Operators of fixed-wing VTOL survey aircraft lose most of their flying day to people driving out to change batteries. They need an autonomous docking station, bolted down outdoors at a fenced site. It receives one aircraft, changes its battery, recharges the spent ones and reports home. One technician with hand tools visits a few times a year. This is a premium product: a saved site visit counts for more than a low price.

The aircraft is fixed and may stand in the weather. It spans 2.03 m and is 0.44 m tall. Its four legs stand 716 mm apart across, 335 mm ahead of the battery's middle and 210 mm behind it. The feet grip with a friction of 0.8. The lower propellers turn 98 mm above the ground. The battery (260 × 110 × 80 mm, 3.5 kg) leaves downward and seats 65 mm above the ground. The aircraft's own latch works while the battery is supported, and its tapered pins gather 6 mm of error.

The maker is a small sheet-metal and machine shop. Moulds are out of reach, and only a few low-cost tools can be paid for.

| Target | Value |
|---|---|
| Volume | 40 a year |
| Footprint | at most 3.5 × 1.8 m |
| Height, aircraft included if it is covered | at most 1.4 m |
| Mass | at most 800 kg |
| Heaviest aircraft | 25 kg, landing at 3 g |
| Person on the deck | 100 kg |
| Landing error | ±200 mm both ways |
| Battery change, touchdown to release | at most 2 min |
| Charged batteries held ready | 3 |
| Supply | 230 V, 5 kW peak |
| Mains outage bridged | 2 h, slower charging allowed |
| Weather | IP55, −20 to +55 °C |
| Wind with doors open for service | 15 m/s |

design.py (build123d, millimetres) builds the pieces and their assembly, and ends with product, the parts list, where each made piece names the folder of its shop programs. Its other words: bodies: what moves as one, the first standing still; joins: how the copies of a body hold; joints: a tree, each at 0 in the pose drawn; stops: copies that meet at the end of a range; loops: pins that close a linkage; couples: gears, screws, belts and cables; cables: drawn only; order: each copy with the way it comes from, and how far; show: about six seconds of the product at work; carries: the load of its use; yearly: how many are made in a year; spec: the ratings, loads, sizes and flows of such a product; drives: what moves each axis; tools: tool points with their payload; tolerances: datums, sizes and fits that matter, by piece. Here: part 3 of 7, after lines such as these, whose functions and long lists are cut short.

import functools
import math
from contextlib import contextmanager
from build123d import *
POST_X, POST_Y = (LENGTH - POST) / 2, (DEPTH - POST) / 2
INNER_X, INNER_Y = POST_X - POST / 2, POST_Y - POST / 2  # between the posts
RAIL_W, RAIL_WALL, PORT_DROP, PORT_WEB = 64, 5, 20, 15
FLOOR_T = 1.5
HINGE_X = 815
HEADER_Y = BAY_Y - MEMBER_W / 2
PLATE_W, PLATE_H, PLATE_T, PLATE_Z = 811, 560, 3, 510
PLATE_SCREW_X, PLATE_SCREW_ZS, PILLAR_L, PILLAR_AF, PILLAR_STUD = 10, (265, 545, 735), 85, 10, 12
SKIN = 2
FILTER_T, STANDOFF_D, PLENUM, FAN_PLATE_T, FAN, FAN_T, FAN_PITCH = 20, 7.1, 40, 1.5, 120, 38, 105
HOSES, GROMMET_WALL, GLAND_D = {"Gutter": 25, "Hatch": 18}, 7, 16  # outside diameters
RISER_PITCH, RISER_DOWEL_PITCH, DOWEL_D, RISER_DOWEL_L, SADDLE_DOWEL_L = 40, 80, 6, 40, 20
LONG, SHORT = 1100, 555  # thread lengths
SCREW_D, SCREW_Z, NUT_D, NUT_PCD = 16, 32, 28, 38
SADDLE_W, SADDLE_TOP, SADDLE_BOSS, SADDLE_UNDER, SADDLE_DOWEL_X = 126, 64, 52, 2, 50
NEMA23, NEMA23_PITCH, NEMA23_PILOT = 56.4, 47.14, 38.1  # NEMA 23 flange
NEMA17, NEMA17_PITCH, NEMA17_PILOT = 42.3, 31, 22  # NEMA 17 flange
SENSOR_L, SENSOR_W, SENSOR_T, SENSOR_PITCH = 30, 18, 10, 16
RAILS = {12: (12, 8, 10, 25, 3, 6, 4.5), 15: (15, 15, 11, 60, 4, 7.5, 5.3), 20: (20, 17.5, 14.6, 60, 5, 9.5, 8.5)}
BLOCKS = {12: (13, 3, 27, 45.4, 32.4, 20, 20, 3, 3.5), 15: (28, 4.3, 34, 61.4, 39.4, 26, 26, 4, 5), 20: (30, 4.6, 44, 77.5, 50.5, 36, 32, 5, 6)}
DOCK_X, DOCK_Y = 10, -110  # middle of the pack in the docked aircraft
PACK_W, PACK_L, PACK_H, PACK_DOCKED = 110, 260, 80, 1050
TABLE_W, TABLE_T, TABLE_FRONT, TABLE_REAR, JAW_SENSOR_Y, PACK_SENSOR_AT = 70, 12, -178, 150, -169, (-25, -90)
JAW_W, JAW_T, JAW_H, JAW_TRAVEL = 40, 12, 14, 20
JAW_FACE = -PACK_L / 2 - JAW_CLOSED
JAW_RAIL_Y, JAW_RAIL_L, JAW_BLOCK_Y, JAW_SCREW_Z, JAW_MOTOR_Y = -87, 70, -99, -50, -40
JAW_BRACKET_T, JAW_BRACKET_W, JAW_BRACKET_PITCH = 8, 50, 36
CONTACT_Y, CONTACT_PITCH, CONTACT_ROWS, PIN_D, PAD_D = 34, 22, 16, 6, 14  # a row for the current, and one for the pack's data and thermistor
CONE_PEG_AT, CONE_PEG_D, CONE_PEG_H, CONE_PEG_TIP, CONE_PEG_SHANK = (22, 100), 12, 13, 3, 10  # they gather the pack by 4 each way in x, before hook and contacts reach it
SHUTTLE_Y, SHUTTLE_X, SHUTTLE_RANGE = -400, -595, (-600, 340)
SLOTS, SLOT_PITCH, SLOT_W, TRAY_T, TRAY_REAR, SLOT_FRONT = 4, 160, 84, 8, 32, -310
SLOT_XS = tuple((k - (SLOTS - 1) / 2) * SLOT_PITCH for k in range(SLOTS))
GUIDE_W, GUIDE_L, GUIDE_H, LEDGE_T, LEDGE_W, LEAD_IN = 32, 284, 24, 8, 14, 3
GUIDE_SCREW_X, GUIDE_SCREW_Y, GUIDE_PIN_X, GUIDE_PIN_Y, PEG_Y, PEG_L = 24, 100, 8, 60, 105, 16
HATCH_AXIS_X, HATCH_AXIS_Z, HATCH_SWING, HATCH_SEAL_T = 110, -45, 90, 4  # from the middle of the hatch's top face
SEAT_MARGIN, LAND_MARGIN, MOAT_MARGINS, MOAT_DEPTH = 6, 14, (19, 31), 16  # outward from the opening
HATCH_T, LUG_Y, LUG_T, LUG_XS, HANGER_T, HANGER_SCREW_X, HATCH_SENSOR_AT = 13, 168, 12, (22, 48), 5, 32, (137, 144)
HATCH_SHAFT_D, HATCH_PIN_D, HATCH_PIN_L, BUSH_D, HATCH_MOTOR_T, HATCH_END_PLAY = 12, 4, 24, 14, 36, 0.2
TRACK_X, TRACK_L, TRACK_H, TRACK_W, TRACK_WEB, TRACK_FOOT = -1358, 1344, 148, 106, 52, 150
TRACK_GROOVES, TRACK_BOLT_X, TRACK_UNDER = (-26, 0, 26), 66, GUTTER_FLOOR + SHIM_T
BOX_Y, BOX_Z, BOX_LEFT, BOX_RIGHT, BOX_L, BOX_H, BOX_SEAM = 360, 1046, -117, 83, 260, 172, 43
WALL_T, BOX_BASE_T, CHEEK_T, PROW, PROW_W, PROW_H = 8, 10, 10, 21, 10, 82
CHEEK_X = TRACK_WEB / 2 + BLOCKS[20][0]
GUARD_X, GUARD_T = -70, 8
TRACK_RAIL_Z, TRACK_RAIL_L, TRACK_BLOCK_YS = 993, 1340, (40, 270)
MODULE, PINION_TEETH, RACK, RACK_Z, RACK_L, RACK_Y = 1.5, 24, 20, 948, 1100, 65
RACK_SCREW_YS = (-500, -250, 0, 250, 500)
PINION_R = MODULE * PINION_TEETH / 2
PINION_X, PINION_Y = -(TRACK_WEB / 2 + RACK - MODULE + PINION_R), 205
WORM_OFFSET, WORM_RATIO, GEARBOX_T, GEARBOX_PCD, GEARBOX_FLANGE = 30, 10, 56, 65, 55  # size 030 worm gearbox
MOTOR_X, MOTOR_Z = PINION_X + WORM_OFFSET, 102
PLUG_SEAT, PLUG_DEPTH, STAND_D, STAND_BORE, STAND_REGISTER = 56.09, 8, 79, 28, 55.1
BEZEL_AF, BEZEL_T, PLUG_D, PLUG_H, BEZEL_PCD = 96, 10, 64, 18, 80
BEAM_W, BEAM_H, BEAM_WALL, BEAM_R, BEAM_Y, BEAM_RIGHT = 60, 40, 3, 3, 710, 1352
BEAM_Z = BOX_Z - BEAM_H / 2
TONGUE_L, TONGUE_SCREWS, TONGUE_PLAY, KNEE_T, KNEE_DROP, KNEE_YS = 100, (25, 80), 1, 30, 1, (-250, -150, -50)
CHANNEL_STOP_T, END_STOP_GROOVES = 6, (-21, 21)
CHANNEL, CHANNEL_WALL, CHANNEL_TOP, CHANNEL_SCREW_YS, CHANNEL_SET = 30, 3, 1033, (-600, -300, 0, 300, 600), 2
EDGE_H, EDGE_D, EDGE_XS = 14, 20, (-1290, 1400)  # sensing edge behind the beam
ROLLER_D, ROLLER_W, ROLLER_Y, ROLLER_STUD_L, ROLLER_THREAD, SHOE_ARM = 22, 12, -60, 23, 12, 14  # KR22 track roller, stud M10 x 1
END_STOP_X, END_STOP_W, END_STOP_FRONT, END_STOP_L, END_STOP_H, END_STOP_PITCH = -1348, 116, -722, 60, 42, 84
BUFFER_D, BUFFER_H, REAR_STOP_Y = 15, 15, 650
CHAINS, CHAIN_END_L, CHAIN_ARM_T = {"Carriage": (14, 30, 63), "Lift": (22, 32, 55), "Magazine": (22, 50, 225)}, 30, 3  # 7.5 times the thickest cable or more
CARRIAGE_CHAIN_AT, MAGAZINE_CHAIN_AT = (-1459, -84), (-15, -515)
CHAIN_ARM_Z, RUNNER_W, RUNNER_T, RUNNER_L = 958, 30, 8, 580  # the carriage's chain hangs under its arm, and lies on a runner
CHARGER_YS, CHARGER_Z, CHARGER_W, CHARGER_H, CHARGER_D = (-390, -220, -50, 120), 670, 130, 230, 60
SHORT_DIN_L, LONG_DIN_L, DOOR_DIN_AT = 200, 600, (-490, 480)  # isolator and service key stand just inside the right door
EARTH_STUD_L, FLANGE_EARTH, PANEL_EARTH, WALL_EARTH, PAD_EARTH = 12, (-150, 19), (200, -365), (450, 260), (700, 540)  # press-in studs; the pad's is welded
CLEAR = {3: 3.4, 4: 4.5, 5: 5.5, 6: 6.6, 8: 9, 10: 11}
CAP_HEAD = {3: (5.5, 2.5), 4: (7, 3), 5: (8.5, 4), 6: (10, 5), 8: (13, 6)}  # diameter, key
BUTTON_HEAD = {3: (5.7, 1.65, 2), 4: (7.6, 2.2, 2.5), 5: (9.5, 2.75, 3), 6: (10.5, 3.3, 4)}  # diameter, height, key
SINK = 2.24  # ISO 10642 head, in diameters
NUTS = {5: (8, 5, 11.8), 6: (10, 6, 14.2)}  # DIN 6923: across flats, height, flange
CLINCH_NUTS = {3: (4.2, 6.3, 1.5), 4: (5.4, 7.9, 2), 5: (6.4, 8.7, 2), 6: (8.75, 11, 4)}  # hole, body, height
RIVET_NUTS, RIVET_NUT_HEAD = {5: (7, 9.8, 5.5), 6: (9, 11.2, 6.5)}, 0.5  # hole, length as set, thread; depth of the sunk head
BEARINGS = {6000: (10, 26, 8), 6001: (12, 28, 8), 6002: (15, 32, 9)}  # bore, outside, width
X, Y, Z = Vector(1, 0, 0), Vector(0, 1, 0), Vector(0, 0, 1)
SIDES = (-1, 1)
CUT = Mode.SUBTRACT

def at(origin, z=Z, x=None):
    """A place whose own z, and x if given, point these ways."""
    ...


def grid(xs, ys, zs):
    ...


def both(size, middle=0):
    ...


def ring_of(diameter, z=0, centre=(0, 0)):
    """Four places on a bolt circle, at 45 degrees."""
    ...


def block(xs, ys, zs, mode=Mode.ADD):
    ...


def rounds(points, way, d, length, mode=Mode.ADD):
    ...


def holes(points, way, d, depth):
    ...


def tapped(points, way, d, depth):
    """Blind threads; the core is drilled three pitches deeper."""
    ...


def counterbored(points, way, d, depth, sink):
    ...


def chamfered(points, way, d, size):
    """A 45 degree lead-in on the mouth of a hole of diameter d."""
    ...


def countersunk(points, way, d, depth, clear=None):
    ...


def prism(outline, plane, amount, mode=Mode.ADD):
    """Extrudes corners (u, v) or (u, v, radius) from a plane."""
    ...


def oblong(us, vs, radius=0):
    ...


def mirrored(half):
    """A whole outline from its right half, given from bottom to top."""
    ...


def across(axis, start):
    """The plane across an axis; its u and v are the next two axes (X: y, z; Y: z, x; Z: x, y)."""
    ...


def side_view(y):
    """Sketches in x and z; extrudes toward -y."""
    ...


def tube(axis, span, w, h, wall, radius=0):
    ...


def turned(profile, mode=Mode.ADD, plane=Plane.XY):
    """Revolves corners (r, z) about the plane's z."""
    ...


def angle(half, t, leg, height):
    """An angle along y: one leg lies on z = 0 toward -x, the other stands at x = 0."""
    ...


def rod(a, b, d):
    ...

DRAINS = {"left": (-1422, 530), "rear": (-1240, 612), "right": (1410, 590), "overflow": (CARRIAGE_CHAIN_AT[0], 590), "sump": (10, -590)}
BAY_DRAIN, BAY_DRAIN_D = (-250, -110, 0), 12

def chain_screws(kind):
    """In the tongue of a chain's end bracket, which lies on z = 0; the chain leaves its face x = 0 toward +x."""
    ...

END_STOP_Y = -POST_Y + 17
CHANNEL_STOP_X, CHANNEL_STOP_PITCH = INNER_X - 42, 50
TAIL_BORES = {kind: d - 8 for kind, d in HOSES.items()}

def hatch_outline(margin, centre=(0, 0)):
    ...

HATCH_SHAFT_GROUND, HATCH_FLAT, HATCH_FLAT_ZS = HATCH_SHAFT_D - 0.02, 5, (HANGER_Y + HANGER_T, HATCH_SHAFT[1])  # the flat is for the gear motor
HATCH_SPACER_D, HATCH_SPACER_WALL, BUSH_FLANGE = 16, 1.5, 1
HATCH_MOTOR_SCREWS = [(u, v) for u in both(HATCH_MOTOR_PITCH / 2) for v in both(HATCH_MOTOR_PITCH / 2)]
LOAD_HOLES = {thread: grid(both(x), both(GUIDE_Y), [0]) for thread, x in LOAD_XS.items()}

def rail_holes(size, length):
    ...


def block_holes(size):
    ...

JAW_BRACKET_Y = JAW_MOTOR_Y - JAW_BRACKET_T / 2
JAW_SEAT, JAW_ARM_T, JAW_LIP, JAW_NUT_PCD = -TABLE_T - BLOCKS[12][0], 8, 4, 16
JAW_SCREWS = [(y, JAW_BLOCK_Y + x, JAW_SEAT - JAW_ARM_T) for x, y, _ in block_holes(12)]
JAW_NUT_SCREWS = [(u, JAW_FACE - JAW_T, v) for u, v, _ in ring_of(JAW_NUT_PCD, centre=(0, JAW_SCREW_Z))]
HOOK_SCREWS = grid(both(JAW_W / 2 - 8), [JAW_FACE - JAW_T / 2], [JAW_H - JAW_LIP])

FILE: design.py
def make_moving_jaw():
    back, under, end = JAW_FACE - JAW_T, JAW_SEAT - JAW_ARM_T, JAW_BLOCK_Y + 16
    outline = [(back, JAW_H - JAW_LIP), (back, JAW_SCREW_Z - 16), (JAW_FACE, JAW_SCREW_Z - 16), (JAW_FACE, under, 5.5), (end, under), (end, JAW_SEAT),
               (JAW_FACE, JAW_SEAT, 5.5), (JAW_FACE, JAW_H - JAW_LIP)]
    with BuildPart() as jaw:
        prism(outline, across("X", -JAW_W / 2), JAW_W)
        tapped(HOOK_SCREWS, -Z, 3, 8)
        holes([(0, back, JAW_SCREW_Z)], Y, 10.4, JAW_T)
        holes(JAW_NUT_SCREWS, Y, CLEAR[3], JAW_T)
        counterbored(JAW_SCREWS, Z, 3, JAW_ARM_T, 3)
    return jaw.part


JAW_MOTOR_SCREWS = grid(both(NEMA17_PITCH / 2), [JAW_MOTOR_Y - JAW_BRACKET_T], both(NEMA17_PITCH / 2, JAW_SCREW_Z))


def make_jaw_bracket():
    with BuildPart() as bracket:
        block(both(JAW_BRACKET_W / 2), both(JAW_BRACKET_T / 2, JAW_BRACKET_Y), (JAW_SCREW_Z - 24, -TABLE_T))
        holes([(0, JAW_MOTOR_Y, JAW_SCREW_Z)], -Y, NEMA17_PILOT + 0.1, JAW_BRACKET_T)
        chamfered([(0, JAW_MOTOR_Y, JAW_SCREW_Z)], -Y, NEMA17_PILOT + 0.1, 0.5)
        holes(JAW_MOTOR_SCREWS, Y, CLEAR[3], JAW_BRACKET_T)
        tapped(grid(both(JAW_BRACKET_PITCH / 2), [JAW_BRACKET_Y], [-TABLE_T]), -Z, 4, 10)
    return bracket.part


GUIDE_PLACES = [at((x + side * SLOT_W / 2, DOCK_Y - SHUTTLE_Y, TRAY_T), Z, X * side) for x in SLOT_XS for side in SIDES]
GUIDE_SCREWS = grid([GUIDE_SCREW_X], both(GUIDE_SCREW_Y), [GUIDE_H])
GUIDE_PINS = grid([GUIDE_PIN_X], (-GUIDE_PIN_Y, 0, GUIDE_PIN_Y), [LEDGE_T])  # the middle one is for the pack's data
TERMINALS_Y = SLOT_FRONT - SHUTTLE_Y - 14
GUIDE_POCKET = oblong((-20, LEDGE_W), both(PACK_L / 2 + 1), 6)


def placed(places, points):
    return [(place * Location(point)).position for place in places for point in points]


def make_tray():
    half, rear, root = SLOTS * SLOT_PITCH / 2, TRAY_REAR - SHUTTLE_Y, SLOT_FRONT - SHUTTLE_Y
    comb = [corner for x in SLOT_XS[::-1] for corner in ((x + SLOT_W / 2, rear), (x + SLOT_W / 2, root, 8), (x - SLOT_W / 2, root, 8), (x - SLOT_W / 2, rear))]
    with BuildPart() as tray:  # open to the rear, so that the lift rises through any slot
        prism([(-half, -20, 10), (-80, -SADDLE_W / 2, 10), (80, -SADDLE_W / 2, 10), (half, -20, 10), (half, rear), *comb, (-half, rear)], Plane.XY, TRAY_T)
        holes(LOAD_HOLES[LONG], Z, CLEAR[6], TRAY_T)
        holes([(p.X, p.Y, 0) for p in placed(GUIDE_PLACES, GUIDE_SCREWS)], Z, 5, TRAY_T)
        holes([(p.X, p.Y, 0) for p in placed(GUIDE_PLACES, GUIDE_PINS)], Z, CLEAR[8], TRAY_T)
        holes([(p.X, TERMINALS_Y, 0) for p in placed(GUIDE_PLACES, [(GUIDE_PIN_X + 1, 0, 0)])], Z, CLEAR[10], TRAY_T)  # the contacts' wires
        holes([(v, TERMINALS_Y, 0) for _, v, _ in ears("Magazine terminals")], Z, 4, TRAY_T)
        holes(MAGAZINE_ARM_SCREWS, Z, 5, TRAY_T)
    return tray.part


MAGAZINE_ARM_SCREWS, MAGAZINE_CHAIN_END = grid((-12, 12), [-54], [0]), (-20, MAGAZINE_CHAIN_AT[1] - SHUTTLE_Y)


def make_magazine_chain_arm():
    x, y = MAGAZINE_CHAIN_END
    with BuildPart() as arm:  # lies on the tray; the chain's moving end hangs under it
        prism(oblong((x, -x), (y - CHAINS["Magazine"][1] / 2, -44), 4), Plane.XY, CHAIN_ARM_T)
        holes(MAGAZINE_ARM_SCREWS, Z, CLEAR[5], CHAIN_ARM_T)
        holes([(x - u, y + v, 0) for u, v, _ in chain_screws("Magazine")], Z, 4, CHAIN_ARM_T)
    return arm.part


def make_pack_guide():
    with BuildPart() as guide:
        block((0, GUIDE_W), both(GUIDE_L / 2), (0, GUIDE_H))
        prism(GUIDE_POCKET, Plane.XY.offset(LEDGE_T), GUIDE_H, CUT)
        rim = guide.edges().group_by(Axis.Z)[-1].filter_by(lambda e: 0 < e.center().X < LEDGE_W + 1 and abs(e.center().Y) < PACK_L / 2 + 2)
        chamfer(rim, LEAD_IN)
        holes(GUIDE_PINS, -Z, PIN_D, LEDGE_T)
        holes(grid([GUIDE_PIN_X], both(PEG_Y), [LEDGE_T]), -Z, DOWEL_D, LEDGE_T)  # a peg in the rear one keeps a reversed pack out
        counterbored(GUIDE_SCREWS, -Z, 5, GUIDE_H, 6)
    return guide.part


# ---------------------------------------------------------------- carriage rail, box and beam

def track_section():
    """Outline and void of the grooved rail, from its underside."""
    web, top, slots = TRACK_WEB / 2, TRACK_H, []
    for x in TRACK_GROOVES[::-1]:
        slots += [(x + u, top + v) for u, v in ((3, 0), (3, -2.5), (6, -2.5), (6, -8), (-6, -8), (-6, -2.5), (-3, -2.5), (-3, 0))]
    half = [(TRACK_FOOT / 2, 0), (TRACK_FOOT / 2, 8, 1), (web, 8, 3), (web, top - 14), (TRACK_W / 2, top - 14, 1), (TRACK_W / 2, top, 2)]
    outline = mirrored(half)
    return [*outline[:len(half)], *slots, *outline[len(half):]], oblong(both(web - 8), (8, top - 14), 2)


REAR_STOP_PITCH = TRACK_GROOVES[-1]


def make_track():
    outline, void = track_section()
    with BuildPart() as track:
        prism(outline, side_view(TRACK_L / 2), TRACK_L)
        prism(void, side_view(TRACK_L / 2), TRACK_L, CUT)
        holes(grid(both(TRACK_BOLT_X), both(HEADER_Y), [0]), Z, CLEAR[6], 8)
        holes([(DRAINS["left"][0] - TRACK_X, DRAINS["left"][1], 0)], Z, TAIL_BORES["Gutter"], 8)  # over the drain
        holes(grid([TRACK_WEB / 2], rail_holes(20, TRACK_RAIL_L), [TRACK_RAIL_Z - TRACK_UNDER]), -X, 5, 8)
        holes(grid([TRACK_WEB / 2], [RACK_Y + y for y in RACK_SCREW_YS], [RACK_Z - TRACK_UNDER]), -X, CLEAR[6], TRACK_WEB)
        holes(grid(both(REAR_STOP_PITCH / 2), [REAR_STOP_Y], [TRACK_H]), -Z, 5, 14)
    return track.part


BUFFER_Z, END_STOP_EAR = 14, 14
END_STOP_ROUNDS = ((10, END_STOP_H, 12), (0, END_STOP_EAR, 8))  # front, top and radius of boss and ears
END_STOP_SCREW_Y = END_STOP_Y - END_STOP_FRONT

def make_end_stop():
    ear, boss = END_STOP_W / 2, END_STOP_PITCH / 2 - 9
    with BuildPart() as stop:
        prism(oblong(both(ear), (0, END_STOP_L - 10), 6), Plane.XY, END_STOP_EAR)  # short of the box's prow
        prism(oblong(both(boss), (10, END_STOP_L), 3), Plane.XY, END_STOP_H)  # the box's front sensor sees it
        fillet(stop.edges().filter_by(Axis.Z).filter_by(lambda e: abs(abs(e.center().X) - boss) + abs(e.center().Y - END_STOP_L + 10) < 0.1), 6.5)
        for y, z, r in END_STOP_ROUNDS:
            with BuildSketch(across("X", -ear)) as corner:
                with Locations((y + r, z - r)):
                    Rectangle(r, r, align=(Align.MAX, Align.MIN))
                    Circle(r, mode=CUT)
            extrude(corner.sketch, END_STOP_W, dir=X, mode=CUT)
        for x in END_STOP_GROOVES:
            block(both(3, x), (0, END_STOP_L), (END_STOP_H - 3, END_STOP_H), CUT)
        counterbored(grid(both(END_STOP_PITCH / 2), [END_STOP_SCREW_Y], [END_STOP_EAR]), -Z, 5, END_STOP_EAR, 5.5)
        tapped([(0, END_STOP_L, BUFFER_Z)], -Y, 4, 12)
    return stop.part


TRACK_TOP = TRACK_UNDER + TRACK_H
REAR_STOP_H, REAR_STOP_T, REAR_STOP_SINK, REAR_BUFFER_Z = 60, 20, 30, 26


def make_rear_stop():
    with BuildPart() as stop:  # behind the box, whose rear sensor sees it
        block(both(REAR_STOP_PITCH / 2 + 9), both(REAR_STOP_T / 2), (0, REAR_STOP_H))
        counterbored(grid(both(REAR_STOP_PITCH / 2), [0], [REAR_STOP_H]), -Z, 5, REAR_STOP_H, REAR_STOP_SINK)
        tapped([(0, -REAR_STOP_T / 2, REAR_BUFFER_Z)], Y, 4, 12)
    return stop.part


def make_channel_stop():
    with BuildPart() as stop:
        prism(oblong(both(CHANNEL_STOP_PITCH / 2 + 13), both(11), 3), Plane.XY, CHANNEL_STOP_T)
        countersunk(grid(both(CHANNEL_STOP_PITCH / 2), [0], [CHANNEL_STOP_T]), -Z, 5, CHANNEL_STOP_T)
    return stop.part


def make_channel():
    with BuildPart() as channel:  # its back lies on x = 0
        block((0, CHANNEL), both(INNER_Y - 1), both(CHANNEL / 2))
        block((CHANNEL_WALL, CHANNEL), both(INNER_Y), both(CHANNEL / 2 - CHANNEL_WALL), CUT)
        with BuildSketch(across("X", 0)):  # slots, by which the beam's far end is levelled
            with Locations(*[(y, 0) for y in CHANNEL_SCREW_YS]):
                SlotCenterToCenter(2 * CHANNEL_SET, CLEAR[5], rotation=90)
        extrude(amount=CHANNEL_WALL, mode=CUT)
    return channel.part


# The box: the origin lies over the middle of the rail, at the front lower edge
WALL_LEFT, WALL_RIGHT, WALL_TOP = BOX_LEFT + SKIN, BOX_RIGHT - SKIN, BOX_H - SKIN
CHEEK_MID, GUARD_MID = CHEEK_X + CHEEK_T / 2, GUARD_X + GUARD_T / 2
CHEEK_TOP_YS, GUARD_YS, BASE_EDGE_XS = (30, 130, 230), (22, 74), (-95, -17, 40)
CHEEK_SCREWS = [(CHEEK_X + CHEEK_T, y + u, TRACK_RAIL_Z - BOX_Z + v) for y in TRACK_BLOCK_YS for u, v, _ in block_holes(20)]
BEAM_REL_Y = BEAM_Y - BOX_Y
STAND_BOLTS = ring_of(GEARBOX_PCD, centre=(PINION_X, PINION_Y))
GEARBOX_SEAT, BEARING_Z, HUB_AT = MOTOR_Z - GEARBOX_T / 2, 6, (34, 130)
BOX_INLET, BOX_INLET_D = (-64, 144), 28
COVER_YS = (WALL_T / 2, BOX_L - WALL_T / 2)
COVER_ZS, COVER_XS = (30, 140), (-95, BOX_SEAM - 12, (BOX_SEAM + BOX_RIGHT) / 2 - 2)


def make_cheek():
    low, end, under = TRACK_RAIL_Z - BOX_Z - 26, BEAM_REL_Y + BEAM_W / 2 - BEAM_WALL, -BEAM_H + 2
    outline = [(-PROW, low + 30, 6), (8, low, 6), (TRACK_L / 2 - BOX_Y - 6, low, 6), (TRACK_L / 2 - BOX_Y - 6, under, 6), (end, under), (end, 0),
               (PROW_W - PROW, 0, 5), (PROW_W - PROW, PROW_H, 3), (-PROW, PROW_H, 3)]
    with BuildPart() as cheek:
        prism(outline, across("X", CHEEK_X), CHEEK_T)
        counterbored(CHEEK_SCREWS, -X, 5, CHEEK_T, 5.5)
        holes(grid([CHEEK_X], [BEAM_REL_Y + y for y in KNEE_YS], [-BEAM_H / 2]), X, 8, CHEEK_T)
        tapped(grid([CHEEK_MID], CHEEK_TOP_YS, [0]), -Z, 5, 12)
    return cheek.part


def make_guard():
    with BuildPart() as guard:
        prism([(-PROW, -40, 6), (CHAIN_ARM_YS[1] + 2, -40, 6), (CHAIN_ARM_YS[1] + 2, 0), (PROW_W - PROW, 0, 5), (PROW_W - PROW, PROW_H, 3), (-PROW, PROW_H, 3)], across("X", GUARD_X), GUARD_T)
        tapped(grid([GUARD_MID], GUARD_YS, [0]), -Z, 4, 12)
        holes(CHAIN_ARM_SCREWS, X, CLEAR[4], GUARD_T)
    return guard.part


CHAIN_ARM_SCREWS, CHAIN_ARM_YS = grid([GUARD_X], (64, 84), [-28]), (56, 92)
CHAIN_ARM_X = TRACK_X + GUARD_X + GUARD_T + CHAIN_ARM_T


def make_carriage_chain_arm():
    """Stands on the guard's inner face and reaches under the left rail."""
    lane, half = CARRIAGE_CHAIN_AT[0] - CHAIN_ARM_X, (CHAIN_ARM_YS[1] - CHAIN_ARM_YS[0]) / 2
    with BuildPart() as arm:
        angle(half, CHAIN_ARM_T, CHAINS["Carriage"][1] / 2 - lane, BOX_Z - 18 - CHAIN_ARM_Z)
        holes([(0, y - CHAIN_ARM_YS[0] - half, BOX_Z + z - CHAIN_ARM_Z) for _, y, z in CHAIN_ARM_SCREWS], -X, 4, CHAIN_ARM_T)
        holes([(lane + v, -half - u, 0) for u, v, _ in chain_screws("Carriage")], Z, 4, CHAIN_ARM_T)
    return arm.part


def make_box_base():
    with BuildPart() as base:
        block((WALL_LEFT, WALL_RIGHT), (WALL_T, BOX_L - WALL_T), (0, BOX_BASE_T))
        holes([(PINION_X, PINION_Y, 0)], Z, 27, BOX_BASE_T)
        holes([(PINION_X, PINION_Y, BEARING_Z)], Z, 32, BOX_BASE_T)  # H7; the 6002 bearing locates the gearbox stand
        chamfered([(PINION_X, PINION_Y, BOX_BASE_T)], -Z, 32, 0.5)
        counterbored(STAND_BOLTS, Z, 6, BOX_BASE_T, 6.5)
        holes([(*BOX_INLET, 0)], Z, BOX_INLET_D, BOX_BASE_T)
        holes([(HUB_AT[0], HUB_AT[1] + v, 0) for _, v, _ in ears("Sensor hub")], Z, 4, BOX_BASE_T)
        holes(grid([CHEEK_MID], CHEEK_TOP_YS, [0]), Z, CLEAR[5], BOX_BASE_T)
        holes(grid([GUARD_MID], GUARD_YS, [0]), Z, CLEAR[4], BOX_BASE_T)
        for y, way in ((WALL_T, Y), (BOX_L - WALL_T, -Y)):
            tapped(grid(BASE_EDGE_XS, [y], [BOX_BASE_T / 2]), way, 4, 10)
    return base.part


BOX_SENSOR, BOX_LAMP, BOX_CAMERA, BOX_LID = (-2, 35), (MOTOR_X, 159), (58, 146), (37, 50)
LID_W, LID_H, LID_T, LID_PITCH = 34, 76, 6, 56
BOX_VENTS, BOX_VENT_W, BOX_VENT_H, BOX_VENT_T, BOX_VENT_PITCH = ((-100, 52), (63, 109)), 14, 40, 4, 28
BEZEL_SCREWS = ring_of(BEZEL_PCD)
BOX_CLIP, BOX_CLIP_SIZE, BOX_CLIP_TURN, ROOF_PLUG_AT, ROOF_PLUG_D = (-94, 132), (24, 7, 2), 140, (63, 220), 12
EDGE_INLET, EDGE_INLET_D = (48, 50), 12  # for the sensing edge's lead


def box_wall(front):
    """Stands on y = 0 to WALL_T."""
    with BuildPart() as wall:
        prism([(WALL_LEFT, 0), (WALL_RIGHT, 0), (WALL_RIGHT, WALL_TOP, 3), (WALL_LEFT, WALL_TOP, 3)], side_view(WALL_T), WALL_T)
        holes(grid(BASE_EDGE_XS, [0], [BOX_BASE_T / 2]), Y, CLEAR[4], WALL_T)
        holes(grid(both(SENSOR_PITCH / 2, BOX_SENSOR[0]), [0], [BOX_SENSOR[1]]), Y, 3, WALL_T)
        holes([(BOX_SENSOR[0], 0, BOX_SENSOR[1])], Y, CLEAR[5], WALL_T)
        tapped(grid([WALL_LEFT], [WALL_T / 2], COVER_ZS), X, 4, 9)
        tapped(grid([WALL_RIGHT], [WALL_T / 2], (COVER_ZS[0], COVER_ZS[1] - 25)), -X, 4, 9)
        tapped(grid(COVER_XS, [WALL_T / 2], [WALL_TOP]), -Z, 4, 8)
        if front:
            holes([(MOTOR_X, 0, MOTOR_Z)], Y, 60, WALL_T)
            holes([(MOTOR_X + u, 0, MOTOR_Z + v) for u, v, _ in BEZEL_SCREWS], Y, 4, WALL_T)
            holes([(BOX_LAMP[0], 0, BOX_LAMP[1])], Y, 8, WALL_T)
            holes(grid([BOX_CAMERA[0]], [0], both(8, BOX_CAMERA[1])), Y, CLEAR[3], WALL_T)
            holes([(BOX_CAMERA[0], 0, BOX_CAMERA[1])], Y, CLEAR[5], WALL_T)
            holes(grid([BOX_LID[0]], [0], both(LID_PITCH / 2, BOX_LID[1])), Y, 4, WALL_T)
            holes([(BOX_LID[0], 0, BOX_LID[1])], Y, 20, WALL_T)  # service port
            holes([(BOX_CLIP[0], 0, BOX_CLIP[1])], Y, 3, WALL_T)
            for x, z in BOX_VENTS:
                holes([(x, 0, z)], Y, 9, WALL_T)
                holes(grid([x], [0], both(BOX_VENT_PITCH / 2, z)), Y, 3, WALL_T)
        else:
            holes([(EDGE_INLET[0], 0, EDGE_INLET[1])], Y, EDGE_INLET_D, WALL_T)
    return wall.part


def make_front_wall():
    return box_wall(True)


def make_rear_wall():
    return box_wall(False)


def box_cover(edge, side, top_xs, side_zs):
    """Top and one side; the top's outer face lies on z = 0 and the side's on x = 0."""
    with BuildPart() as cover:
        angle(BOX_L / 2, SKIN, abs(BOX_SEAM - edge) - 0.5, BOX_H)
        holes(grid([side * (x - edge) for x in top_xs], both(BOX_L / 2 - WALL_T / 2), [0]), Z, CLEAR[4], SKIN)
        holes(grid([0], both(BOX_L / 2 - WALL_T / 2), [BOX_H - z for z in side_zs]), -X, CLEAR[4], SKIN)
        if side > 0:
            holes([(0, u, BOX_H / 2 + v) for u, v, _ in SERVICE_SCREWS], -X, CLINCH_NUTS[3][0], SKIN)
            holes([(ROOF_PLUG_AT[0] - edge, BOX_L / 2 - ROOF_PLUG_AT[1], 0)], Z, ROOF_PLUG_D, SKIN)
            prism(oblong(both(HATCH_PLATE[0] / 2 - 18), both(HATCH_PLATE[1] / 2 - 18, BOX_H / 2), 8), across("X", -SKIN), SKIN, CUT)
    return cover.part


HATCH_PLATE = (170, 116)  # service plate on the box's right side


def make_box_hood():
    return box_cover(BOX_LEFT, -1, COVER_XS[:2], COVER_ZS)


def make_box_side():
    return box_cover(BOX_RIGHT, 1, COVER_XS[2:], (COVER_ZS[0], COVER_ZS[1] - 25))


def make_roof_strip():
    with BuildPart() as strip:  # laps the seam in the roof from below
        block(both(10), both(BOX_L / 2 - WALL_T), (-SKIN, 0))
    return strip.part


SERVICE_SCREWS = grid(both(HATCH_PLATE[0] / 2 - 10), both(HATCH_PLATE[1] / 2 - 10), [0])


def make_service_plate():
    with BuildPart() as plate:
        prism(oblong(both(HATCH_PLATE[0] / 2), both(HATCH_PLATE[1] / 2), 10), Plane.XY, SKIN)
        holes(SERVICE_SCREWS, Z, CLEAR[3], SKIN)
    return plate.part


def make_port_lid():
    with BuildPart() as lid:
        prism(oblong(both(LID_W / 2), both(LID_H / 2), 4), Plane.XY, LID_T)
        countersunk(grid([0], both(LID_PITCH / 2), [LID_T]), -Z, 4, LID_T)
    return lid.part


def make_bezel():
    with BuildPart() as bezel:
        with BuildSketch():
            RegularPolygon(BEZEL_AF / 2, 8, major_radius=False, rotation=22.5)
        extrude(amount=BEZEL_T)
        holes([(0, 0, 0)], Z, 56, BEZEL_T)  # H7 for the plug
        chamfered([(0, 0, BEZEL_T)], -Z, 56, 0.5)
        counterbored([(u, v, BEZEL_T) for u, v, _ in BEZEL_SCREWS], -Z, 4, BEZEL_T, 4.5)
    return bezel.part


def make_motor_plug():
    with BuildPart() as plug:  # comes off with the bezel, for the brake's hand release
        top = PLUG_H - BEZEL_T
        turned([(0, -PLUG_DEPTH), (PLUG_SEAT / 2 - 0.53, -PLUG_DEPTH), (PLUG_SEAT / 2, 1 - PLUG_DEPTH), (PLUG_SEAT / 2, 0), (PLUG_D / 2, 0),
                (PLUG_D / 2, top - 2), (PLUG_D / 2 - 2, top), (0, top)])
    return plug.part


def make_gearbox_stand():
    high, seat = GEARBOX_SEAT - BOX_BASE_T, BEARING_Z + BEARINGS[6002][2] - BOX_BASE_T
    with BuildPart() as stand:
        outside, register, bore, race = STAND_D / 2, STAND_REGISTER / 2, STAND_BORE / 2, BEARINGS[6002][1] / 2
        turned([(race + 0.5, 0), (outside - 0.5, 0), (outside, 0.5), (outside, high - 0.5), (outside - 0.5, high), (register + 0.5, high), (register, high - 0.5),
                (register, high - 4), (bore, high - 4), (bore, seat), (race, seat), (race, 0.5)])
        holes(ring_of(GEARBOX_PCD), Z, CLEAR[6], high)
    return stand.part


PINION_Z, HUB_L = RACK_Z - BOX_Z, 63
SHAFT_ENDS = (PINION_Z - RACK / 2 + 0.5, MOTOR_Z + HUB_L / 2 - 0.5)
SHAFT_DS = (11.98, 15, 18, 15.01, 13.98)  # pinion, neck, collar, bearing (k5), gearbox hub
KEYS = ((4, 14, PINION_Z, 12, 2.5), (5, 30, MOTOR_Z, 14, 3))  # DIN 6885: width, length, middle, shaft, depth


def make_pinion_shaft():
    low, high = SHAFT_ENDS
    with BuildPart() as shaft:
        gear, neck, collar, seat, hub = (d / 2 for d in SHAFT_DS)
        turned([(0, low), (gear - 0.5, low), (gear, low + 0.5), (gear, PINION_Z + RACK / 2), (neck, PINION_Z + RACK / 2), (neck, 0), (collar, 1.5), (collar, BEARING_Z),
                (seat, BEARING_Z), (seat, BEARING_Z + 10), (hub, BEARING_Z + 12), (hub, high - 0.5), (hub - 0.5, high), (0, high)])
        for width, length, middle, d, depth in KEYS:
            with BuildSketch(across("X", d / 2 - depth)):
                with Locations((0, middle)):
                    SlotOverall(length, width, rotation=90)
            extrude(amount=depth, mode=CUT)
        tapped([(0, 0, low)], Z, 4, 10)
        tapped([(0, 0, high)], -Z, 4, 10)
    return shaft.part


SPACER_D, SPACER_WALL, SPACER_Z = 20, 2, BEARING_Z + BEARINGS[6002][2]


def make_shaft_spacer():
    with BuildPart() as spacer:  # between the bearing and the gearbox's hub
        turned(oblong((SPACER_D / 2 - SPACER_WALL, SPACER_D / 2), (0, MOTOR_Z - HUB_L / 2 - SPACER_Z)))
    return spacer.part


TONGUE_YS, TONGUE_Z = (BEAM_WALL + 2 * TONGUE_PLAY - BEAM_W / 2, BEAM_W / 2 - BEAM_WALL), BEAM_H / 2 - BEAM_WALL - TONGUE_PLAY  # its screws draw it against the rear wall
KNEE_X = TRACK_X + CHEEK_X + CHEEK_T
BEAM_LEFT = KNEE_X + KNEE_T


def make_knee():
    with BuildPart() as knee:  # the beam is welded to it
        block((0, KNEE_T), (KNEE_YS[0] - 20, BEAM_W / 2), both(BEAM_H / 2, -KNEE_DROP))
        countersunk(grid([KNEE_T], KNEE_YS, [0]), -X, 8, KNEE_T)
    return knee.part


BEAM_SCREW_XS = [BEAM_RIGHT - x for x in TONGUE_SCREWS]
BEAM_MID = (BEAM_LEFT + BEAM_RIGHT) / 2


def make_beam():
    """It runs 6 over bars and rear rail: too little for a finger, and more than its bow and sag of 4.9."""
    with BuildPart() as beam:  # steel: 200 N bend it and its knee by 3 mm at the pack; the fixed jaw gathers 8, and the aircraft's cones 6
        tube("X", (BEAM_LEFT - BEAM_MID, BEAM_RIGHT - BEAM_MID), BEAM_W, BEAM_H, BEAM_WALL, BEAM_R)
        holes(grid([x - BEAM_MID for x in BEAM_SCREW_XS], [BEAM_W / 2], [0]), -Y, CLEAR[6], BEAM_WALL)
    return beam.part


CHANNEL_X = POST_X - RAIL_W / 2
SHOE_FACE = CHANNEL_X - CHANNEL - 3 - BEAM_RIGHT
ROLLER_Z = CHANNEL_TOP - CHANNEL + CHANNEL_WALL + ROLLER_D / 2 - BEAM_Z
SHOE_SCREW = (12, TONGUE_YS[0], -12)


def make_shoe():
    front, wing, arm, (near, far) = ROLLER_Y - 18, INNER_X - 2 - BEAM_RIGHT, SHOE_FACE - SHOE_ARM, TONGUE_YS
    outline = [(-TONGUE_L, near, 4), (arm, near, 8), (arm, front, 4), (wing, front, 4), (wing, far, 4), (-TONGUE_L, far, 4)]
    with BuildPart() as shoe:
        prism(outline, Plane.XY.offset(-BEAM_H / 2), BEAM_H)
        block((-TONGUE_L, 0), both(BEAM_W), (TONGUE_Z, BEAM_H), CUT)
        block((-TONGUE_L, 0), both(BEAM_W), (-BEAM_H, -TONGUE_Z), CUT)
        block((SHOE_FACE, wing), (front, BEAM_W), (-BEAM_H, CHANNEL_TOP + 2 - BEAM_Z), CUT)  # the wing roofs the channel
        holes([(SHOE_FACE, ROLLER_Y, ROLLER_Z)], -X, 10, SHOE_ARM)  # reamed H7 for the roller's stud
        tapped(grid([-x for x in TONGUE_SCREWS], [far], [0]), -Y, 6, 15)
        tapped([SHOE_SCREW], Y, 4, 10)
    return shoe.part


# ---------------------------------------------------------------- mounting plates and board

# units on the plates: width, height, depth
UNITS = {"Axis driver": (34, 118, 75), "Servo driver": (40, 118, 90), "Hatch driver": (34, 90, 60), "Motion controller": (180, 118, 45), "Mission computer": (200, 150, 60),
         "Drive supply": (225, 124, 41), "Control supply": (215, 115, 30), "Control buffer": (80, 130, 90),
         "Charger": (CHARGER_W, CHARGER_H, CHARGER_D), "Sensor hub": (36, 70, 16), "Mast protector": (40, 70, 40),
         "Magazine terminals": (24, 596, 20)}
UPPER_ROW, LOWER_ROW, DUCT_VS, DUCT_L, DUCT, DUCT_DEPTH = 112, -140, (-10, 235), 720, 60, 40
DRIVER_US = (330, 270, 210, 150, 90)
CONTROL_UNITS = [*[("Axis driver", u, UPPER_ROW) for u in DRIVER_US], ("Servo driver", 25, UPPER_ROW), ("Hatch driver", -40, UPPER_ROW),
                 ("Motion controller", -220, UPPER_ROW), ("Mission computer", 250, LOWER_ROW), ("Mast protector", 115, LOWER_ROW)]
POWER_UNITS = [("Drive supply", 262, LOWER_ROW), ("Control supply", 33, LOWER_ROW), ("Control buffer", -145, LOWER_ROW)]
DIN_RAILS = {"control": (-250, LOWER_ROW, SHORT_DIN_L), "power": (-40, UPPER_ROW, LONG_DIN_L)}  # middle and length
DUCT_SCREW_US = (-330, 0, 330)
BOARD_W, BOARD_H, BOARD_T, BOARD_AT, BOARD_INSET, STANDOFF_H = 150, 100, 1.6, (-10, LOWER_ROW), 5, 10
BOARD_PLUGS = {name: 13 * k - 58.5 for k, name in enumerate(("supply", "fans", "chargers", "carriage brake", "lift brake", "contactor", "fire", "hatch lock", "smoke", "controller"))}
BOARD_HOLES = grid(both(BOARD_W / 2 - BOARD_INSET), both(BOARD_H / 2 - BOARD_INSET), [0])
PLATE_SCREWS = grid(both(HINGE_X / 2 - PLATE_SCREW_X), [z - PLATE_Z for z in PLATE_SCREW_ZS], [0])
EARTH_AT, EARTH_L = (-290, -200), 200


def ears(name):
    return grid([0], both(UNITS[name][1] / 2 + 8), [0])


def din_screws(plate):
    u, v, length = DIN_RAILS[plate]
    return grid(both(length / 2 - 12, u), [v], [0])


def mounting_plate(name, units, more=(), small=()):
    threads = [(u + du, v + dv, 0) for unit, u, v in units for du, dv, _ in ears(unit)]
    with BuildPart() as plate:
        prism(oblong(both(PLATE_W / 2), both(PLATE_H / 2), 4), Plane.XY, PLATE_T)
        holes(PLATE_SCREWS, Z, CLEAR[5], PLATE_T)
        holes([*threads, *din_screws(name), *grid(DUCT_SCREW_US, DUCT_VS, [0]), *more], Z, 4, PLATE_T)
        if small:
            holes(small, Z, 4.2, PLATE_T)  # press-in standoffs
    return plate.part


def make_control_plate():
    return mounting_plate("control", CONTROL_UNITS, small=[(BOARD_AT[0] + u, BOARD_AT[1] + v, 0) for u, v, _ in BOARD_HOLES])


EARTH_SCREWS = grid(both(EARTH_L / 2 - 8, EARTH_AT[0]), [EARTH_AT[1]], [0])


def make_power_plate():
    return mounting_plate("power", POWER_UNITS, more=EARTH_SCREWS)


def make_interlock_board():
    with BuildPart() as board:
        block(both(BOARD_W / 2), both(BOARD_H / 2), (0, BOARD_T))
        holes(BOARD_HOLES, Z, 3.2, BOARD_T)
    return board.part


# ---------------------------------------------------------------- bought parts

def hexagon(z, height, af, mode=Mode.ADD):
    with BuildSketch(Plane.XY.offset(z)) as sketch:
        RegularPolygon(af / 2, 6, major_radius=False)
    extrude(sketch.sketch, height, dir=Z, mode=mode)


def make_screw(kind, d, length):
    shank = [(0, -length), (d / 2 - d / 10, -length), (d / 2, d / 10 - length)]
    with BuildPart() as screw:
        if kind == "Cap":
            (head, key), top = CAP_HEAD[d], d
            turned([*shank, (d / 2, 0), (head / 2, 0), (head / 2, 0.9 * d), (head / 2 - d / 10, d), (0, d)])
        elif kind == "Sunk":
            key, top = 0.6 * d, 0
            turned([*shank, (d / 2, (1 - SINK) * d / 2), (SINK * d / 2, 0), (0, 0)])
        else:
            head, top, key = BUTTON_HEAD[d]
            turned([*shank, (d / 2, 0), (head / 2, 0), (head / 2, 0.15 * top), (0.45 * head, 0.45 * top), (0.34 * head, 0.8 * top), (0.21 * head, top), (0, top)])
        hexagon(top - 0.4 * d, 0.4 * d, key, CUT)
    return screw.part


def make_sleeve(outside, bore, length):
    with BuildPart() as sleeve:
        turned(oblong((bore / 2, outside / 2), (0, length)))
    return sleeve.part


def make_flange_nut(d):
    af, height, rim = NUTS[d]
    with BuildPart() as nut:
        rounds([(0, 0, 0)], Z, rim, 1)
        hexagon(0, height, af)
        holes([(0, 0, 0)], Z, d, height)
    return nut.part


def make_weld_stud(d, length):
    with BuildPart() as stud:
        turned([(0, 0), (d / 2 + 0.75, 0), (d / 2 + 0.75, 0.8), (d / 2, 0.8), (d / 2, length - 0.5), (d / 2 - 0.5, length), (0, length)])
    return stud.part


def make_earth_stud():
    with BuildPart() as stud:
        turned([(0, 0), (2.5, 0), (2.5, EARTH_STUD_L - 0.6), (1.9, EARTH_STUD_L), (0, EARTH_STUD_L)])
    return stud.part


def make_clinch_nut(d):
    hole, body, height = CLINCH_NUTS[d]
    with BuildPart() as nut:
        turned([(d / 2, -0.9), (hole / 2, -0.9), (hole / 2, 0), (body / 2, 0), (body / 2, height), (d / 2, height)])
    return nut.part


def make_rivet_nut(d):
    hole, length, thread = RIVET_NUTS[d]
    with BuildPart() as nut:  # at its set length, without the collar that folds out behind the wall
        turned([(0.58 * d, 0), (hole / 2 + RIVET_NUT_HEAD, 0), (hole / 2, -RIVET_NUT_HEAD), (hole / 2, 0.4 - length), (hole / 2 - 0.4, -length), (d / 2, -length),
                (d / 2, thread - length), (0.58 * d, thread - length)])
    return nut.part


def make_dowel(length):
    r = DOWEL_D / 2
    with BuildPart() as dowel:
        turned([(0, 0), (r - 0.6, 0), (r, 0.6), (r, length - 0.6), (r - 0.6, length), (0, length)])
    return dowel.part


def make_cone_peg():
    r, head = (DOWEL_D + 0.02) / 2, CONE_PEG_D / 2  # p6
    with BuildPart() as peg:
        turned([(0, -CONE_PEG_SHANK), (r - 0.6, -CONE_PEG_SHANK), (r, 0.6 - CONE_PEG_SHANK), (r, 0), (head, 0), (head, 4), (CONE_PEG_TIP / 2, CONE_PEG_H), (0, CONE_PEG_H)])
    return peg.part


def make_spring_pin():
    with BuildPart() as pin:  # ISO 8752
        with Locations((0, 0, -HATCH_PIN_L / 2)):
            Cylinder(HATCH_PIN_D / 2, HATCH_PIN_L)
            chamfer(pin.edges().filter_by(GeomType.CIRCLE), 0.75, 0.4)
            Cylinder(HATCH_PIN_D / 2 - 0.8, HATCH_PIN_L, mode=CUT)
        with Locations((0, -HATCH_PIN_D / 2, -HATCH_PIN_L / 2)):
            Box(0.48, HATCH_PIN_D, HATCH_PIN_L, mode=CUT)
    return pin.part


def make_bush():
    with BuildPart() as bush:
        bore, seat = HATCH_SHAFT_D / 2 + 0.02, BUSH_D / 2 + 0.02
        turned([(bore, -BUSH_FLANGE), (10, -BUSH_FLANGE), (10, 0), (seat, 0), (seat, HANGER_T), (bore, HANGER_T)])
    return bush.part


def make_cable_bush(d, wall, leads):
    r = d / 2
    with BuildPart() as bush:
        turned([(0, 0), (r - 0.5, 0), (r + 0.5, 2), (r + 0.5, wall), (r + 3, wall), (r + 3, wall + 2), (0, wall + 2)])
        for bore, y in leads:
            holes([(0, y, 0)], Z, bore, wall + 2)
    return bush.part


def make_sensing_edge():
    with BuildPart() as edge:  # a hollow section on its carrier, drawn full
        prism([(0, 0), (EDGE_D, 0, 6), (EDGE_D, EDGE_H, 6), (0, EDGE_H)], across("X", EDGE_XS[0]), EDGE_XS[1] - EDGE_XS[0])
    return edge.part


def make_grommet(bore):
    with BuildPart() as grommet:
        r = (bore + GROMMET_WALL) / 2
        turned([(bore / 2, -2), (r, -2), (r + 0.5, -0.5), (r + 0.5, 0), (r, 0), (r, 2), (r + 2, 2), (r + 2, 4), (bore / 2, 4)])
    return grommet.part


def make_gland(d, af, thread, height, bore):
    with BuildPart() as gland:
        hexagon(0, 6, af)
        turned([(0, -thread), (d / 2, -thread), (d / 2, 10), (af / 2, 10), (af / 2, height - 6), (0.36 * af, height), (0, height)])
        holes([(0, 0, -thread)], Z, bore, thread + height)
    return gland.part


TAIL_L = 32


def make_hose_tail(kind):
    bore, r = TAIL_BORES[kind] / 2, HOSES[kind] / 2 - 3
    with BuildPart() as tail:
        barbs = [corner for z in (10, 17, 24) for corner in ((r, z), (r + 0.6, z))]
        turned([(bore, 0), (r + 3, 0), (r + 3, 4), (r, 4), *barbs, (r - 0.4, TAIL_L), (bore, TAIL_L)])
    return tail.part


def make_drain_plug():
    with BuildPart() as plug:  # its flat rim lets the floor drain
        r = BAY_DRAIN_D / 2
        turned([(3, -12), (r - 1, -12), (r + 0.6, -FLOOR_T - 1), (r + 0.6, -FLOOR_T), (r, -FLOOR_T), (r, 0), (r + 3, 0), (r + 3, 0.5), (3, 0.5)])
    return plug.part


def make_hex_spacer():
    with BuildPart() as spacer:
        hexagon(0, PLENUM, 8)
        rounds([(0, 0, 0)], -Z, 5, 8)
        holes([(0, 0, PLENUM)], -Z, 5, 10)
    return spacer.part


def make_pillar():
    r, ends = 2.5, (-PILLAR_STUD, PILLAR_L + PILLAR_STUD)
    with BuildPart() as pillar:  # screwed into an upright; the plate hangs on its other stud until the nuts are on
        hexagon(0, PILLAR_L, PILLAR_AF)
        turned([(0, ends[0]), (r - 0.5, ends[0]), (r, ends[0] + 0.5), (r, ends[1] - 0.5), (r - 0.5, ends[1]), (0, ends[1])])
    return pillar.part


def make_chain_end(kind):
    height, width, _ = CHAINS[kind]
    with BuildPart() as end:
        block((-CHAIN_END_L, 0), both(width / 2), (0, CHAIN_ARM_T))
        for side in SIDES:
            block((-16, 0), (side * (width / 2 - 2), side * width / 2), (0, height))
        holes(chain_screws(kind), Z, CLEAR[4], CHAIN_ARM_T)
    return end.part


def make_box_vent():
    with BuildPart() as vent:
        prism(oblong(both(BOX_VENT_W / 2), both(BOX_VENT_H / 2), 3), Plane.XY, BOX_VENT_T)
        with Locations((0, 0, BOX_VENT_T)):
            with GridLocations(1, 4, 1, 4):
                Box(10, 2, 4, mode=CUT)
        holes(grid([0], both(BOX_VENT_PITCH / 2), [0]), Z, CLEAR[3], BOX_VENT_T)
    return vent.part


def make_box_clip():
    length, width, t = BOX_CLIP_SIZE
    with BuildPart() as clip:
        prism(oblong((-width / 2, length - width / 2), both(width / 2), 3), Plane.XY, t)
        holes([(0, 0, 0)], Z, CLEAR[3], t)
    return clip.part


def make_roof_plug():
    r = ROOF_PLUG_D / 2
    with BuildPart() as plug:
        turned([(0, -SKIN - 3), (r - 0.5, -SKIN - 3), (r + 0.5, -SKIN - 1), (r + 0.5, -SKIN), (r, -SKIN), (r, 0), (r + 1.5, 0), (r + 1, 1), (0, 1.5)])
    return plug.part


def make_ring_nut(d, af, height):
    with BuildPart() as nut:
        hexagon(0, height, af)
        holes([(0, 0, 0)], Z, d, height)
    return nut.part


def make_bearing_ring(number, inner):
    bore, outside, width = BEARINGS[number]
    split, seal = (bore + 0.32 * (outside - bore)) / 2, outside / 2 - 2
    with BuildPart() as ring:
        if inner:
            turned([(bore / 2, 0.3), (bore / 2 + 0.3, 0), (split, 0), (split, width), (bore / 2 + 0.3, width), (bore / 2, width - 0.3)])
        else:
            turned([(split + 0.05, 0.3), (seal, 0.3), (seal, 0), (outside / 2 - 0.3, 0), (outside / 2, 0.3), (outside / 2, width - 0.3), (outside / 2 - 0.3, width),
                    (seal, width), (seal, width - 0.3), (split + 0.05, width - 0.3)])
    return ring.part


def rail_outline(size, play=0):
    width, height, waist = RAILS[size][:3]
    w, n = width / 2 + play, waist / 2 + play
    return mirrored([(w, -play), (w, 0.45 * height), (n, 0.58 * height), (n, 0.68 * height), (w, 0.8 * height), (w, height + play)])


def make_profile_rail(size, length):
    _, height, _, _, screw, head, sink = RAILS[size]
    points = grid(rail_holes(size, length), [0], [height])
    with BuildPart() as rail:
        prism(rail_outline(size), across("X", -length / 2), length)
        holes(points, -Z, CLEAR[screw], height)
        holes(points, -Z, head, sink)
    return rail.part


def make_rail_block(size):
    top, gap, width, length, steel, _, _, thread, deep = BLOCKS[size]
    with BuildPart() as runner:
        block(both(steel / 2), both(width / 2), (gap, top))
        block(both(length / 2), both(width / 2 - 0.5), (gap, top - 1))  # end caps with wipers
        prism(rail_outline(size, 0.15), across("X", -length / 2), length, CUT)
        holes(block_holes(size), -Z, thread, deep)
    return runner.part


def make_ball_screw(thread):
    with BuildPart() as screw:  # along z; a fixed end for two 6001 and a floating end for one 6000
        turned([(0, -43), (4.5, -43), (5, -42.5), (5, -28), (6, -28), (6, 0), (SCREW_D / 2, 0), (SCREW_D / 2, thread), (5, thread), (5, thread + 10.5), (4.5, thread + 11), (0, thread + 11)])
    return screw.part


def make_ball_nut():
    with BuildPart() as nut:
        rounds([(0, 0, -10)], Z, 48, 10)
        block(both(24), both(20), (-10, 0), Mode.INTERSECT)
        rounds([(0, 0, 0)], Z, NUT_D, 40)
        holes([(0, 0, -10)], Z, SCREW_D + 0.4, 50)
        holes(ring_of(NUT_PCD, -10), Z, CLEAR[5], 10)
        for side in SIDES:  # an angled grease nipple in each of its two ports
            rod((side * 23, 0, -5), (side * 35, 0, -5), 8)
            rod((side * 31, 0, -5), (side * 31, 14, -12), 6.5)
    return nut.part


def make_lock_nut():
    with BuildPart() as nut:
        turned([(6, 0), (8.5, 0), (8.5, 1), (11, 1), (11, 8), (6, 8)])
        with PolarLocations(11, 4):
            Box(4, 3, 16, mode=CUT)
    return nut.part


def make_coupling():
    with BuildPart() as coupling:  # 10 mm bore at z = 0, 8 mm at the other end
        turned([(5, 0), (12.5, 0), (12.5, 10), (11.5, 10), (11.5, 20), (12.5, 20), (12.5, 30), (4, 30), (4, 15), (5, 15)])
    return coupling.part


MOTOR_FLANGE, MOTOR_SHAFT = 5, 21
SOCKET_D, SOCKET_R, SOCKET_Z, SOCKET_THREAD, ELBOW_H, ELBOW_L = 14, 32, -87, 7, 16, 45  # and the angled plug on it
MOTOR_SCREWS = grid(both(NEMA23_PITCH / 2), both(NEMA23_PITCH / 2), [-MOTOR_FLANGE])


def make_motor(length, brake):
    """NEMA 23 flange on z = 0, the brake and the encoder behind the stator, its socket toward +x."""
    half, end = NEMA23 / 2, -length - brake
    with BuildPart() as motor:
        prism(oblong(both(half), both(half), 4), Plane.XY.offset(-length), length)
        for x, y, _ in MOTOR_SCREWS:
            block((x - math.copysign(4.8, x), 2 * x), (y - math.copysign(4.8, y), 2 * y), (-length, -MOTOR_FLANGE), CUT)
        rounds([(0, 0, 0)], Z, NEMA23_PILOT, 1.6)
        if brake:
            rounds([(0, 0, end)], Z, 54, brake)
        rounds([(0, 0, end - 22)], Z, 46, 22)
        rounds([(20, 0, end - 11)], X, SOCKET_D, SOCKET_R - 20)
        holes(MOTOR_SCREWS, Z, 5.1, MOTOR_FLANGE)
        holes([(0, 0, 1.6)], -Z, 8.2, 69.7)
    return motor.part


def make_angled_plug():
    with BuildPart() as plug:  # it goes over the socket's face at z = 0, and its cable leaves toward +x
        rounds([(0, 0, -SOCKET_THREAD)], Z, SOCKET_D + 6, SOCKET_THREAD + 6)
        rounds([(0, 0, 0)], Z, SOCKET_D + 3, ELBOW_H + 9)
        rounds([(0, 0, ELBOW_H)], X, SOCKET_D + 1, ELBOW_L)
        holes([(0, 0, 0)], -Z, SOCKET_D, SOCKET_THREAD)
    return plug.part

def make_motor_shaft():
    with BuildPart() as shaft:
        turned([(0, -68), (4, -68), (4, MOTOR_SHAFT - 0.5), (3.5, MOTOR_SHAFT), (0, MOTOR_SHAFT)])
        block((3.5, 5), both(4), (6, MOTOR_SHAFT), CUT)
    return shaft.part


def make_gearbox():
    """The output turns about z; the worm lies along y."""
    half = GEARBOX_T / 2
    with BuildPart() as case:
        prism(oblong((-40, 57), both(40), 8), Plane.XY.offset(-half), GEARBOX_T)
        rounds([(0, 0, -half - 2.5)], Z, 55, GEARBOX_T + 5)
        rounds([(WORM_OFFSET, -40, 0)], -Y, 44, 8)
        block(both(30, WORM_OFFSET), (-GEARBOX_FLANGE, -GEARBOX_FLANGE + 8), both(30))
        holes([(0, 0, -HUB_L / 2)], Z, 25.2, HUB_L)
        holes([(0, 0, -9)], Z, 45, 18)
        holes([(WORM_OFFSET, -GEARBOX_FLANGE, 0)], Y, 16.4, 90)
        holes([(WORM_OFFSET, -GEARBOX_FLANGE, 0)], Y, NEMA23_PILOT + 0.1, 2)
        holes(ring_of(GEARBOX_PCD, -half), Z, 6, 14)
        holes(WORM_SCREWS, Y, 5, 8)
    return case.part


WORM_SCREWS = grid(both(NEMA23_PITCH / 2, WORM_OFFSET), [-GEARBOX_FLANGE], both(NEMA23_PITCH / 2))


def make_worm():
    with BuildPart() as worm:  # from the motor's flange
        rounds([(0, 0, 4)], Z, 16, 85)
        holes([(0, 0, 4)], Z, 8, MOTOR_SHAFT)
        block((3.5, 5), both(2), (6, 4 + MOTOR_SHAFT))
    return worm.part


def make_worm_wheel():
    with BuildPart() as wheel:
        rounds([(0, 0, -HUB_L / 2)], Z, 25, HUB_L)
        rounds([(0, 0, -8)], Z, 43, 16)
        holes([(0, 0, -HUB_L / 2)], Z, 14, HUB_L)
        block((0, 9.3), both(2.5), both(HUB_L), CUT)
    return wheel.part


def make_key(width, length):
    with BuildPart() as key:
        with BuildSketch(across("X", 0)):
            SlotOverall(length, width, rotation=90)
        extrude(amount=width)
    return key.part


def make_pinion():
    pressure, root, tip = math.radians(20), PINION_R - 1.25 * MODULE, PINION_R + MODULE
    base = PINION_R * math.cos(pressure)
    involute = lambda r: math.tan(math.acos(min(base / r, 1))) - math.acos(min(base / r, 1))
    half = lambda r: (math.pi * MODULE / 4 - 0.05) / PINION_R + involute(PINION_R) - involute(r)
    radii = [root, *[base + (tip - base) * k / 4 for k in range(5)]]
    tooth = [*[(r, -half(r)) for r in radii], *[(r, half(r)) for r in radii[::-1]]]
    with BuildPart() as pinion:
        prism([(r * math.cos(a + k * math.tau / PINION_TEETH), r * math.sin(a + k * math.tau / PINION_TEETH)) for k in range(PINION_TEETH) for r, a in tooth],
              Plane.XY.offset(-RACK / 2), RACK)
        holes([(0, 0, -RACK / 2)], Z, 12, RACK)
        block((0, 7.8), both(2), both(RACK), CUT)
    return pinion.part


def make_rack():
    """Its back lies on x = 0, and a gap faces the parked pinion."""
    pitch, slope, phase = math.pi * MODULE, math.tan(math.radians(20)), BOX_Y + PINION_Y - RACK_Y
    wide, narrow, root = pitch / 4 + MODULE * slope, pitch / 4 - 1.25 * MODULE * slope, 2.25 * MODULE - RACK
    gaps = [y for k in range(-300, 300) if abs(y := phase + k * pitch) < RACK_L / 2 - pitch / 2]
    teeth = [corner for y in gaps for corner in ((-RACK, y - wide), (root, y - narrow), (root, y + narrow), (-RACK, y + wide))]
    with BuildPart() as rack:
        prism([(0, RACK_L / 2), (0, -RACK_L / 2), (-RACK, -RACK_L / 2), *teeth, (-RACK, RACK_L / 2)], Plane.XY.offset(-RACK / 2), RACK)
        holes(grid([0], RACK_SCREW_YS, [0]), -X, 6, 11)
    return rack.part


def make_roller_stud():
    with BuildPart() as stud:
        turned([(0, -ROLLER_STUD_L), (5, -ROLLER_STUD_L), (5, 0), (8, 0), (8, 0.9), (6, 0.9), (6, ROLLER_W + 1.1), (8, ROLLER_W + 1.1), (8, ROLLER_W + 2), (0, ROLLER_W + 2)])
        hexagon(ROLLER_W - 2, 4, 5, CUT)
    return stud.part


def make_buffer():
    with BuildPart() as buffer:
        turned([(0, -10), (2, -10), (2, 0), (BUFFER_D / 2, 0), (BUFFER_D / 2, BUFFER_H - 2), (BUFFER_D / 2 - 2, BUFFER_H), (0, BUFFER_H)])
    return buffer.part


SENSOR_SCREWS = grid(both(SENSOR_PITCH / 2), [0], [SENSOR_T - 3.5])


def make_sensor():
    with BuildPart() as sensor:
        prism(oblong(both(SENSOR_L / 2), both(SENSOR_W / 2), 3), Plane.XY, SENSOR_T)
        counterbored(grid(both(SENSOR_PITCH / 2), [0], [SENSOR_T]), -Z, 3, SENSOR_T, 3.5)
    return sensor.part


def make_jaw_motor():
    with BuildPart() as motor:
        prism(oblong(both(NEMA17 / 2), both(NEMA17 / 2), 5), Plane.XY.offset(-40), 40)
        rounds([(0, 0, 0)], Z, NEMA17_PILOT, 2)
        rounds([(0, 0, -40)], -Z, 38, 15)  # encoder
        block(both(8), (-NEMA17 / 2 - 6, 0), (-39, -31))  # socket
        holes(grid(both(NEMA17_PITCH / 2), both(NEMA17_PITCH / 2), [0]), -Z, 3, 4.5)
        holes([(0, 0, 2)], -Z, 8.2, 36)
    return motor.part


def make_jaw_screw():
    with BuildPart() as screw:
        turned([(0, -33), (4, -33), (4, 149), (3, 150), (0, 150)])
    return screw.part


def make_jaw_nut():
    with BuildPart() as nut:
        turned([(4.05, -5), (11, -5), (11, 0), (5.1, 0), (5.1, 10), (4.05, 10)])
        holes(ring_of(JAW_NUT_PCD), -Z, 3, 5)
    return nut.part


def make_contact_pin():
    with BuildPart() as pin:  # the barrel is knurled, and the plunger has 1.5 more to rise; drawn plain and half pressed
        barrel = PIN_D / 2 + 0.04
        turned([(0, -20), (1.5, -20), (1.5, -LEDGE_T - 6), (barrel, -LEDGE_T - 6), (barrel, 0), (3.5, 0), (3.5, 0.5), (2, 0.5), (2, 1), (1.5, 1.5), (0, 1.5)])
    return pin.part


HATCH_MOTOR_END = (8, -125, 22)


def make_hatch_motor():
    with BuildPart() as motor:
        prism(oblong(both(27), (-40, 26), 4), Plane.XY, HATCH_MOTOR_T)
        rounds([Vector(HATCH_MOTOR_END) + Y * 85], -Y, 42, 85)
        holes([(0, 0, 0)], Z, 20.2, HATCH_MOTOR_T)
        holes([(u, v, 0) for u, v in HATCH_MOTOR_SCREWS], Z, 4, 8)
    return motor.part


def make_hatch_motor_hub():
    with BuildPart() as hub:
        turned(oblong((HATCH_SHAFT_D / 2, 10), (1, HATCH_MOTOR_T)))
        block((HATCH_FLAT, 8), both(3.5), (1, HATCH_MOTOR_T))
    return hub.part


def make_hatch_seal():
    with BuildPart() as seal:  # a hollow section, drawn full; 0.05 N a mm squeeze it, which is 50 N in all and 6 N m at the shaft
        prism(hatch_outline(SEAT_MARGIN - 0.5), Plane.XY, HATCH_SEAL_T)
        prism(hatch_outline(0.5), Plane.XY, HATCH_SEAL_T, CUT)
    return seal.part
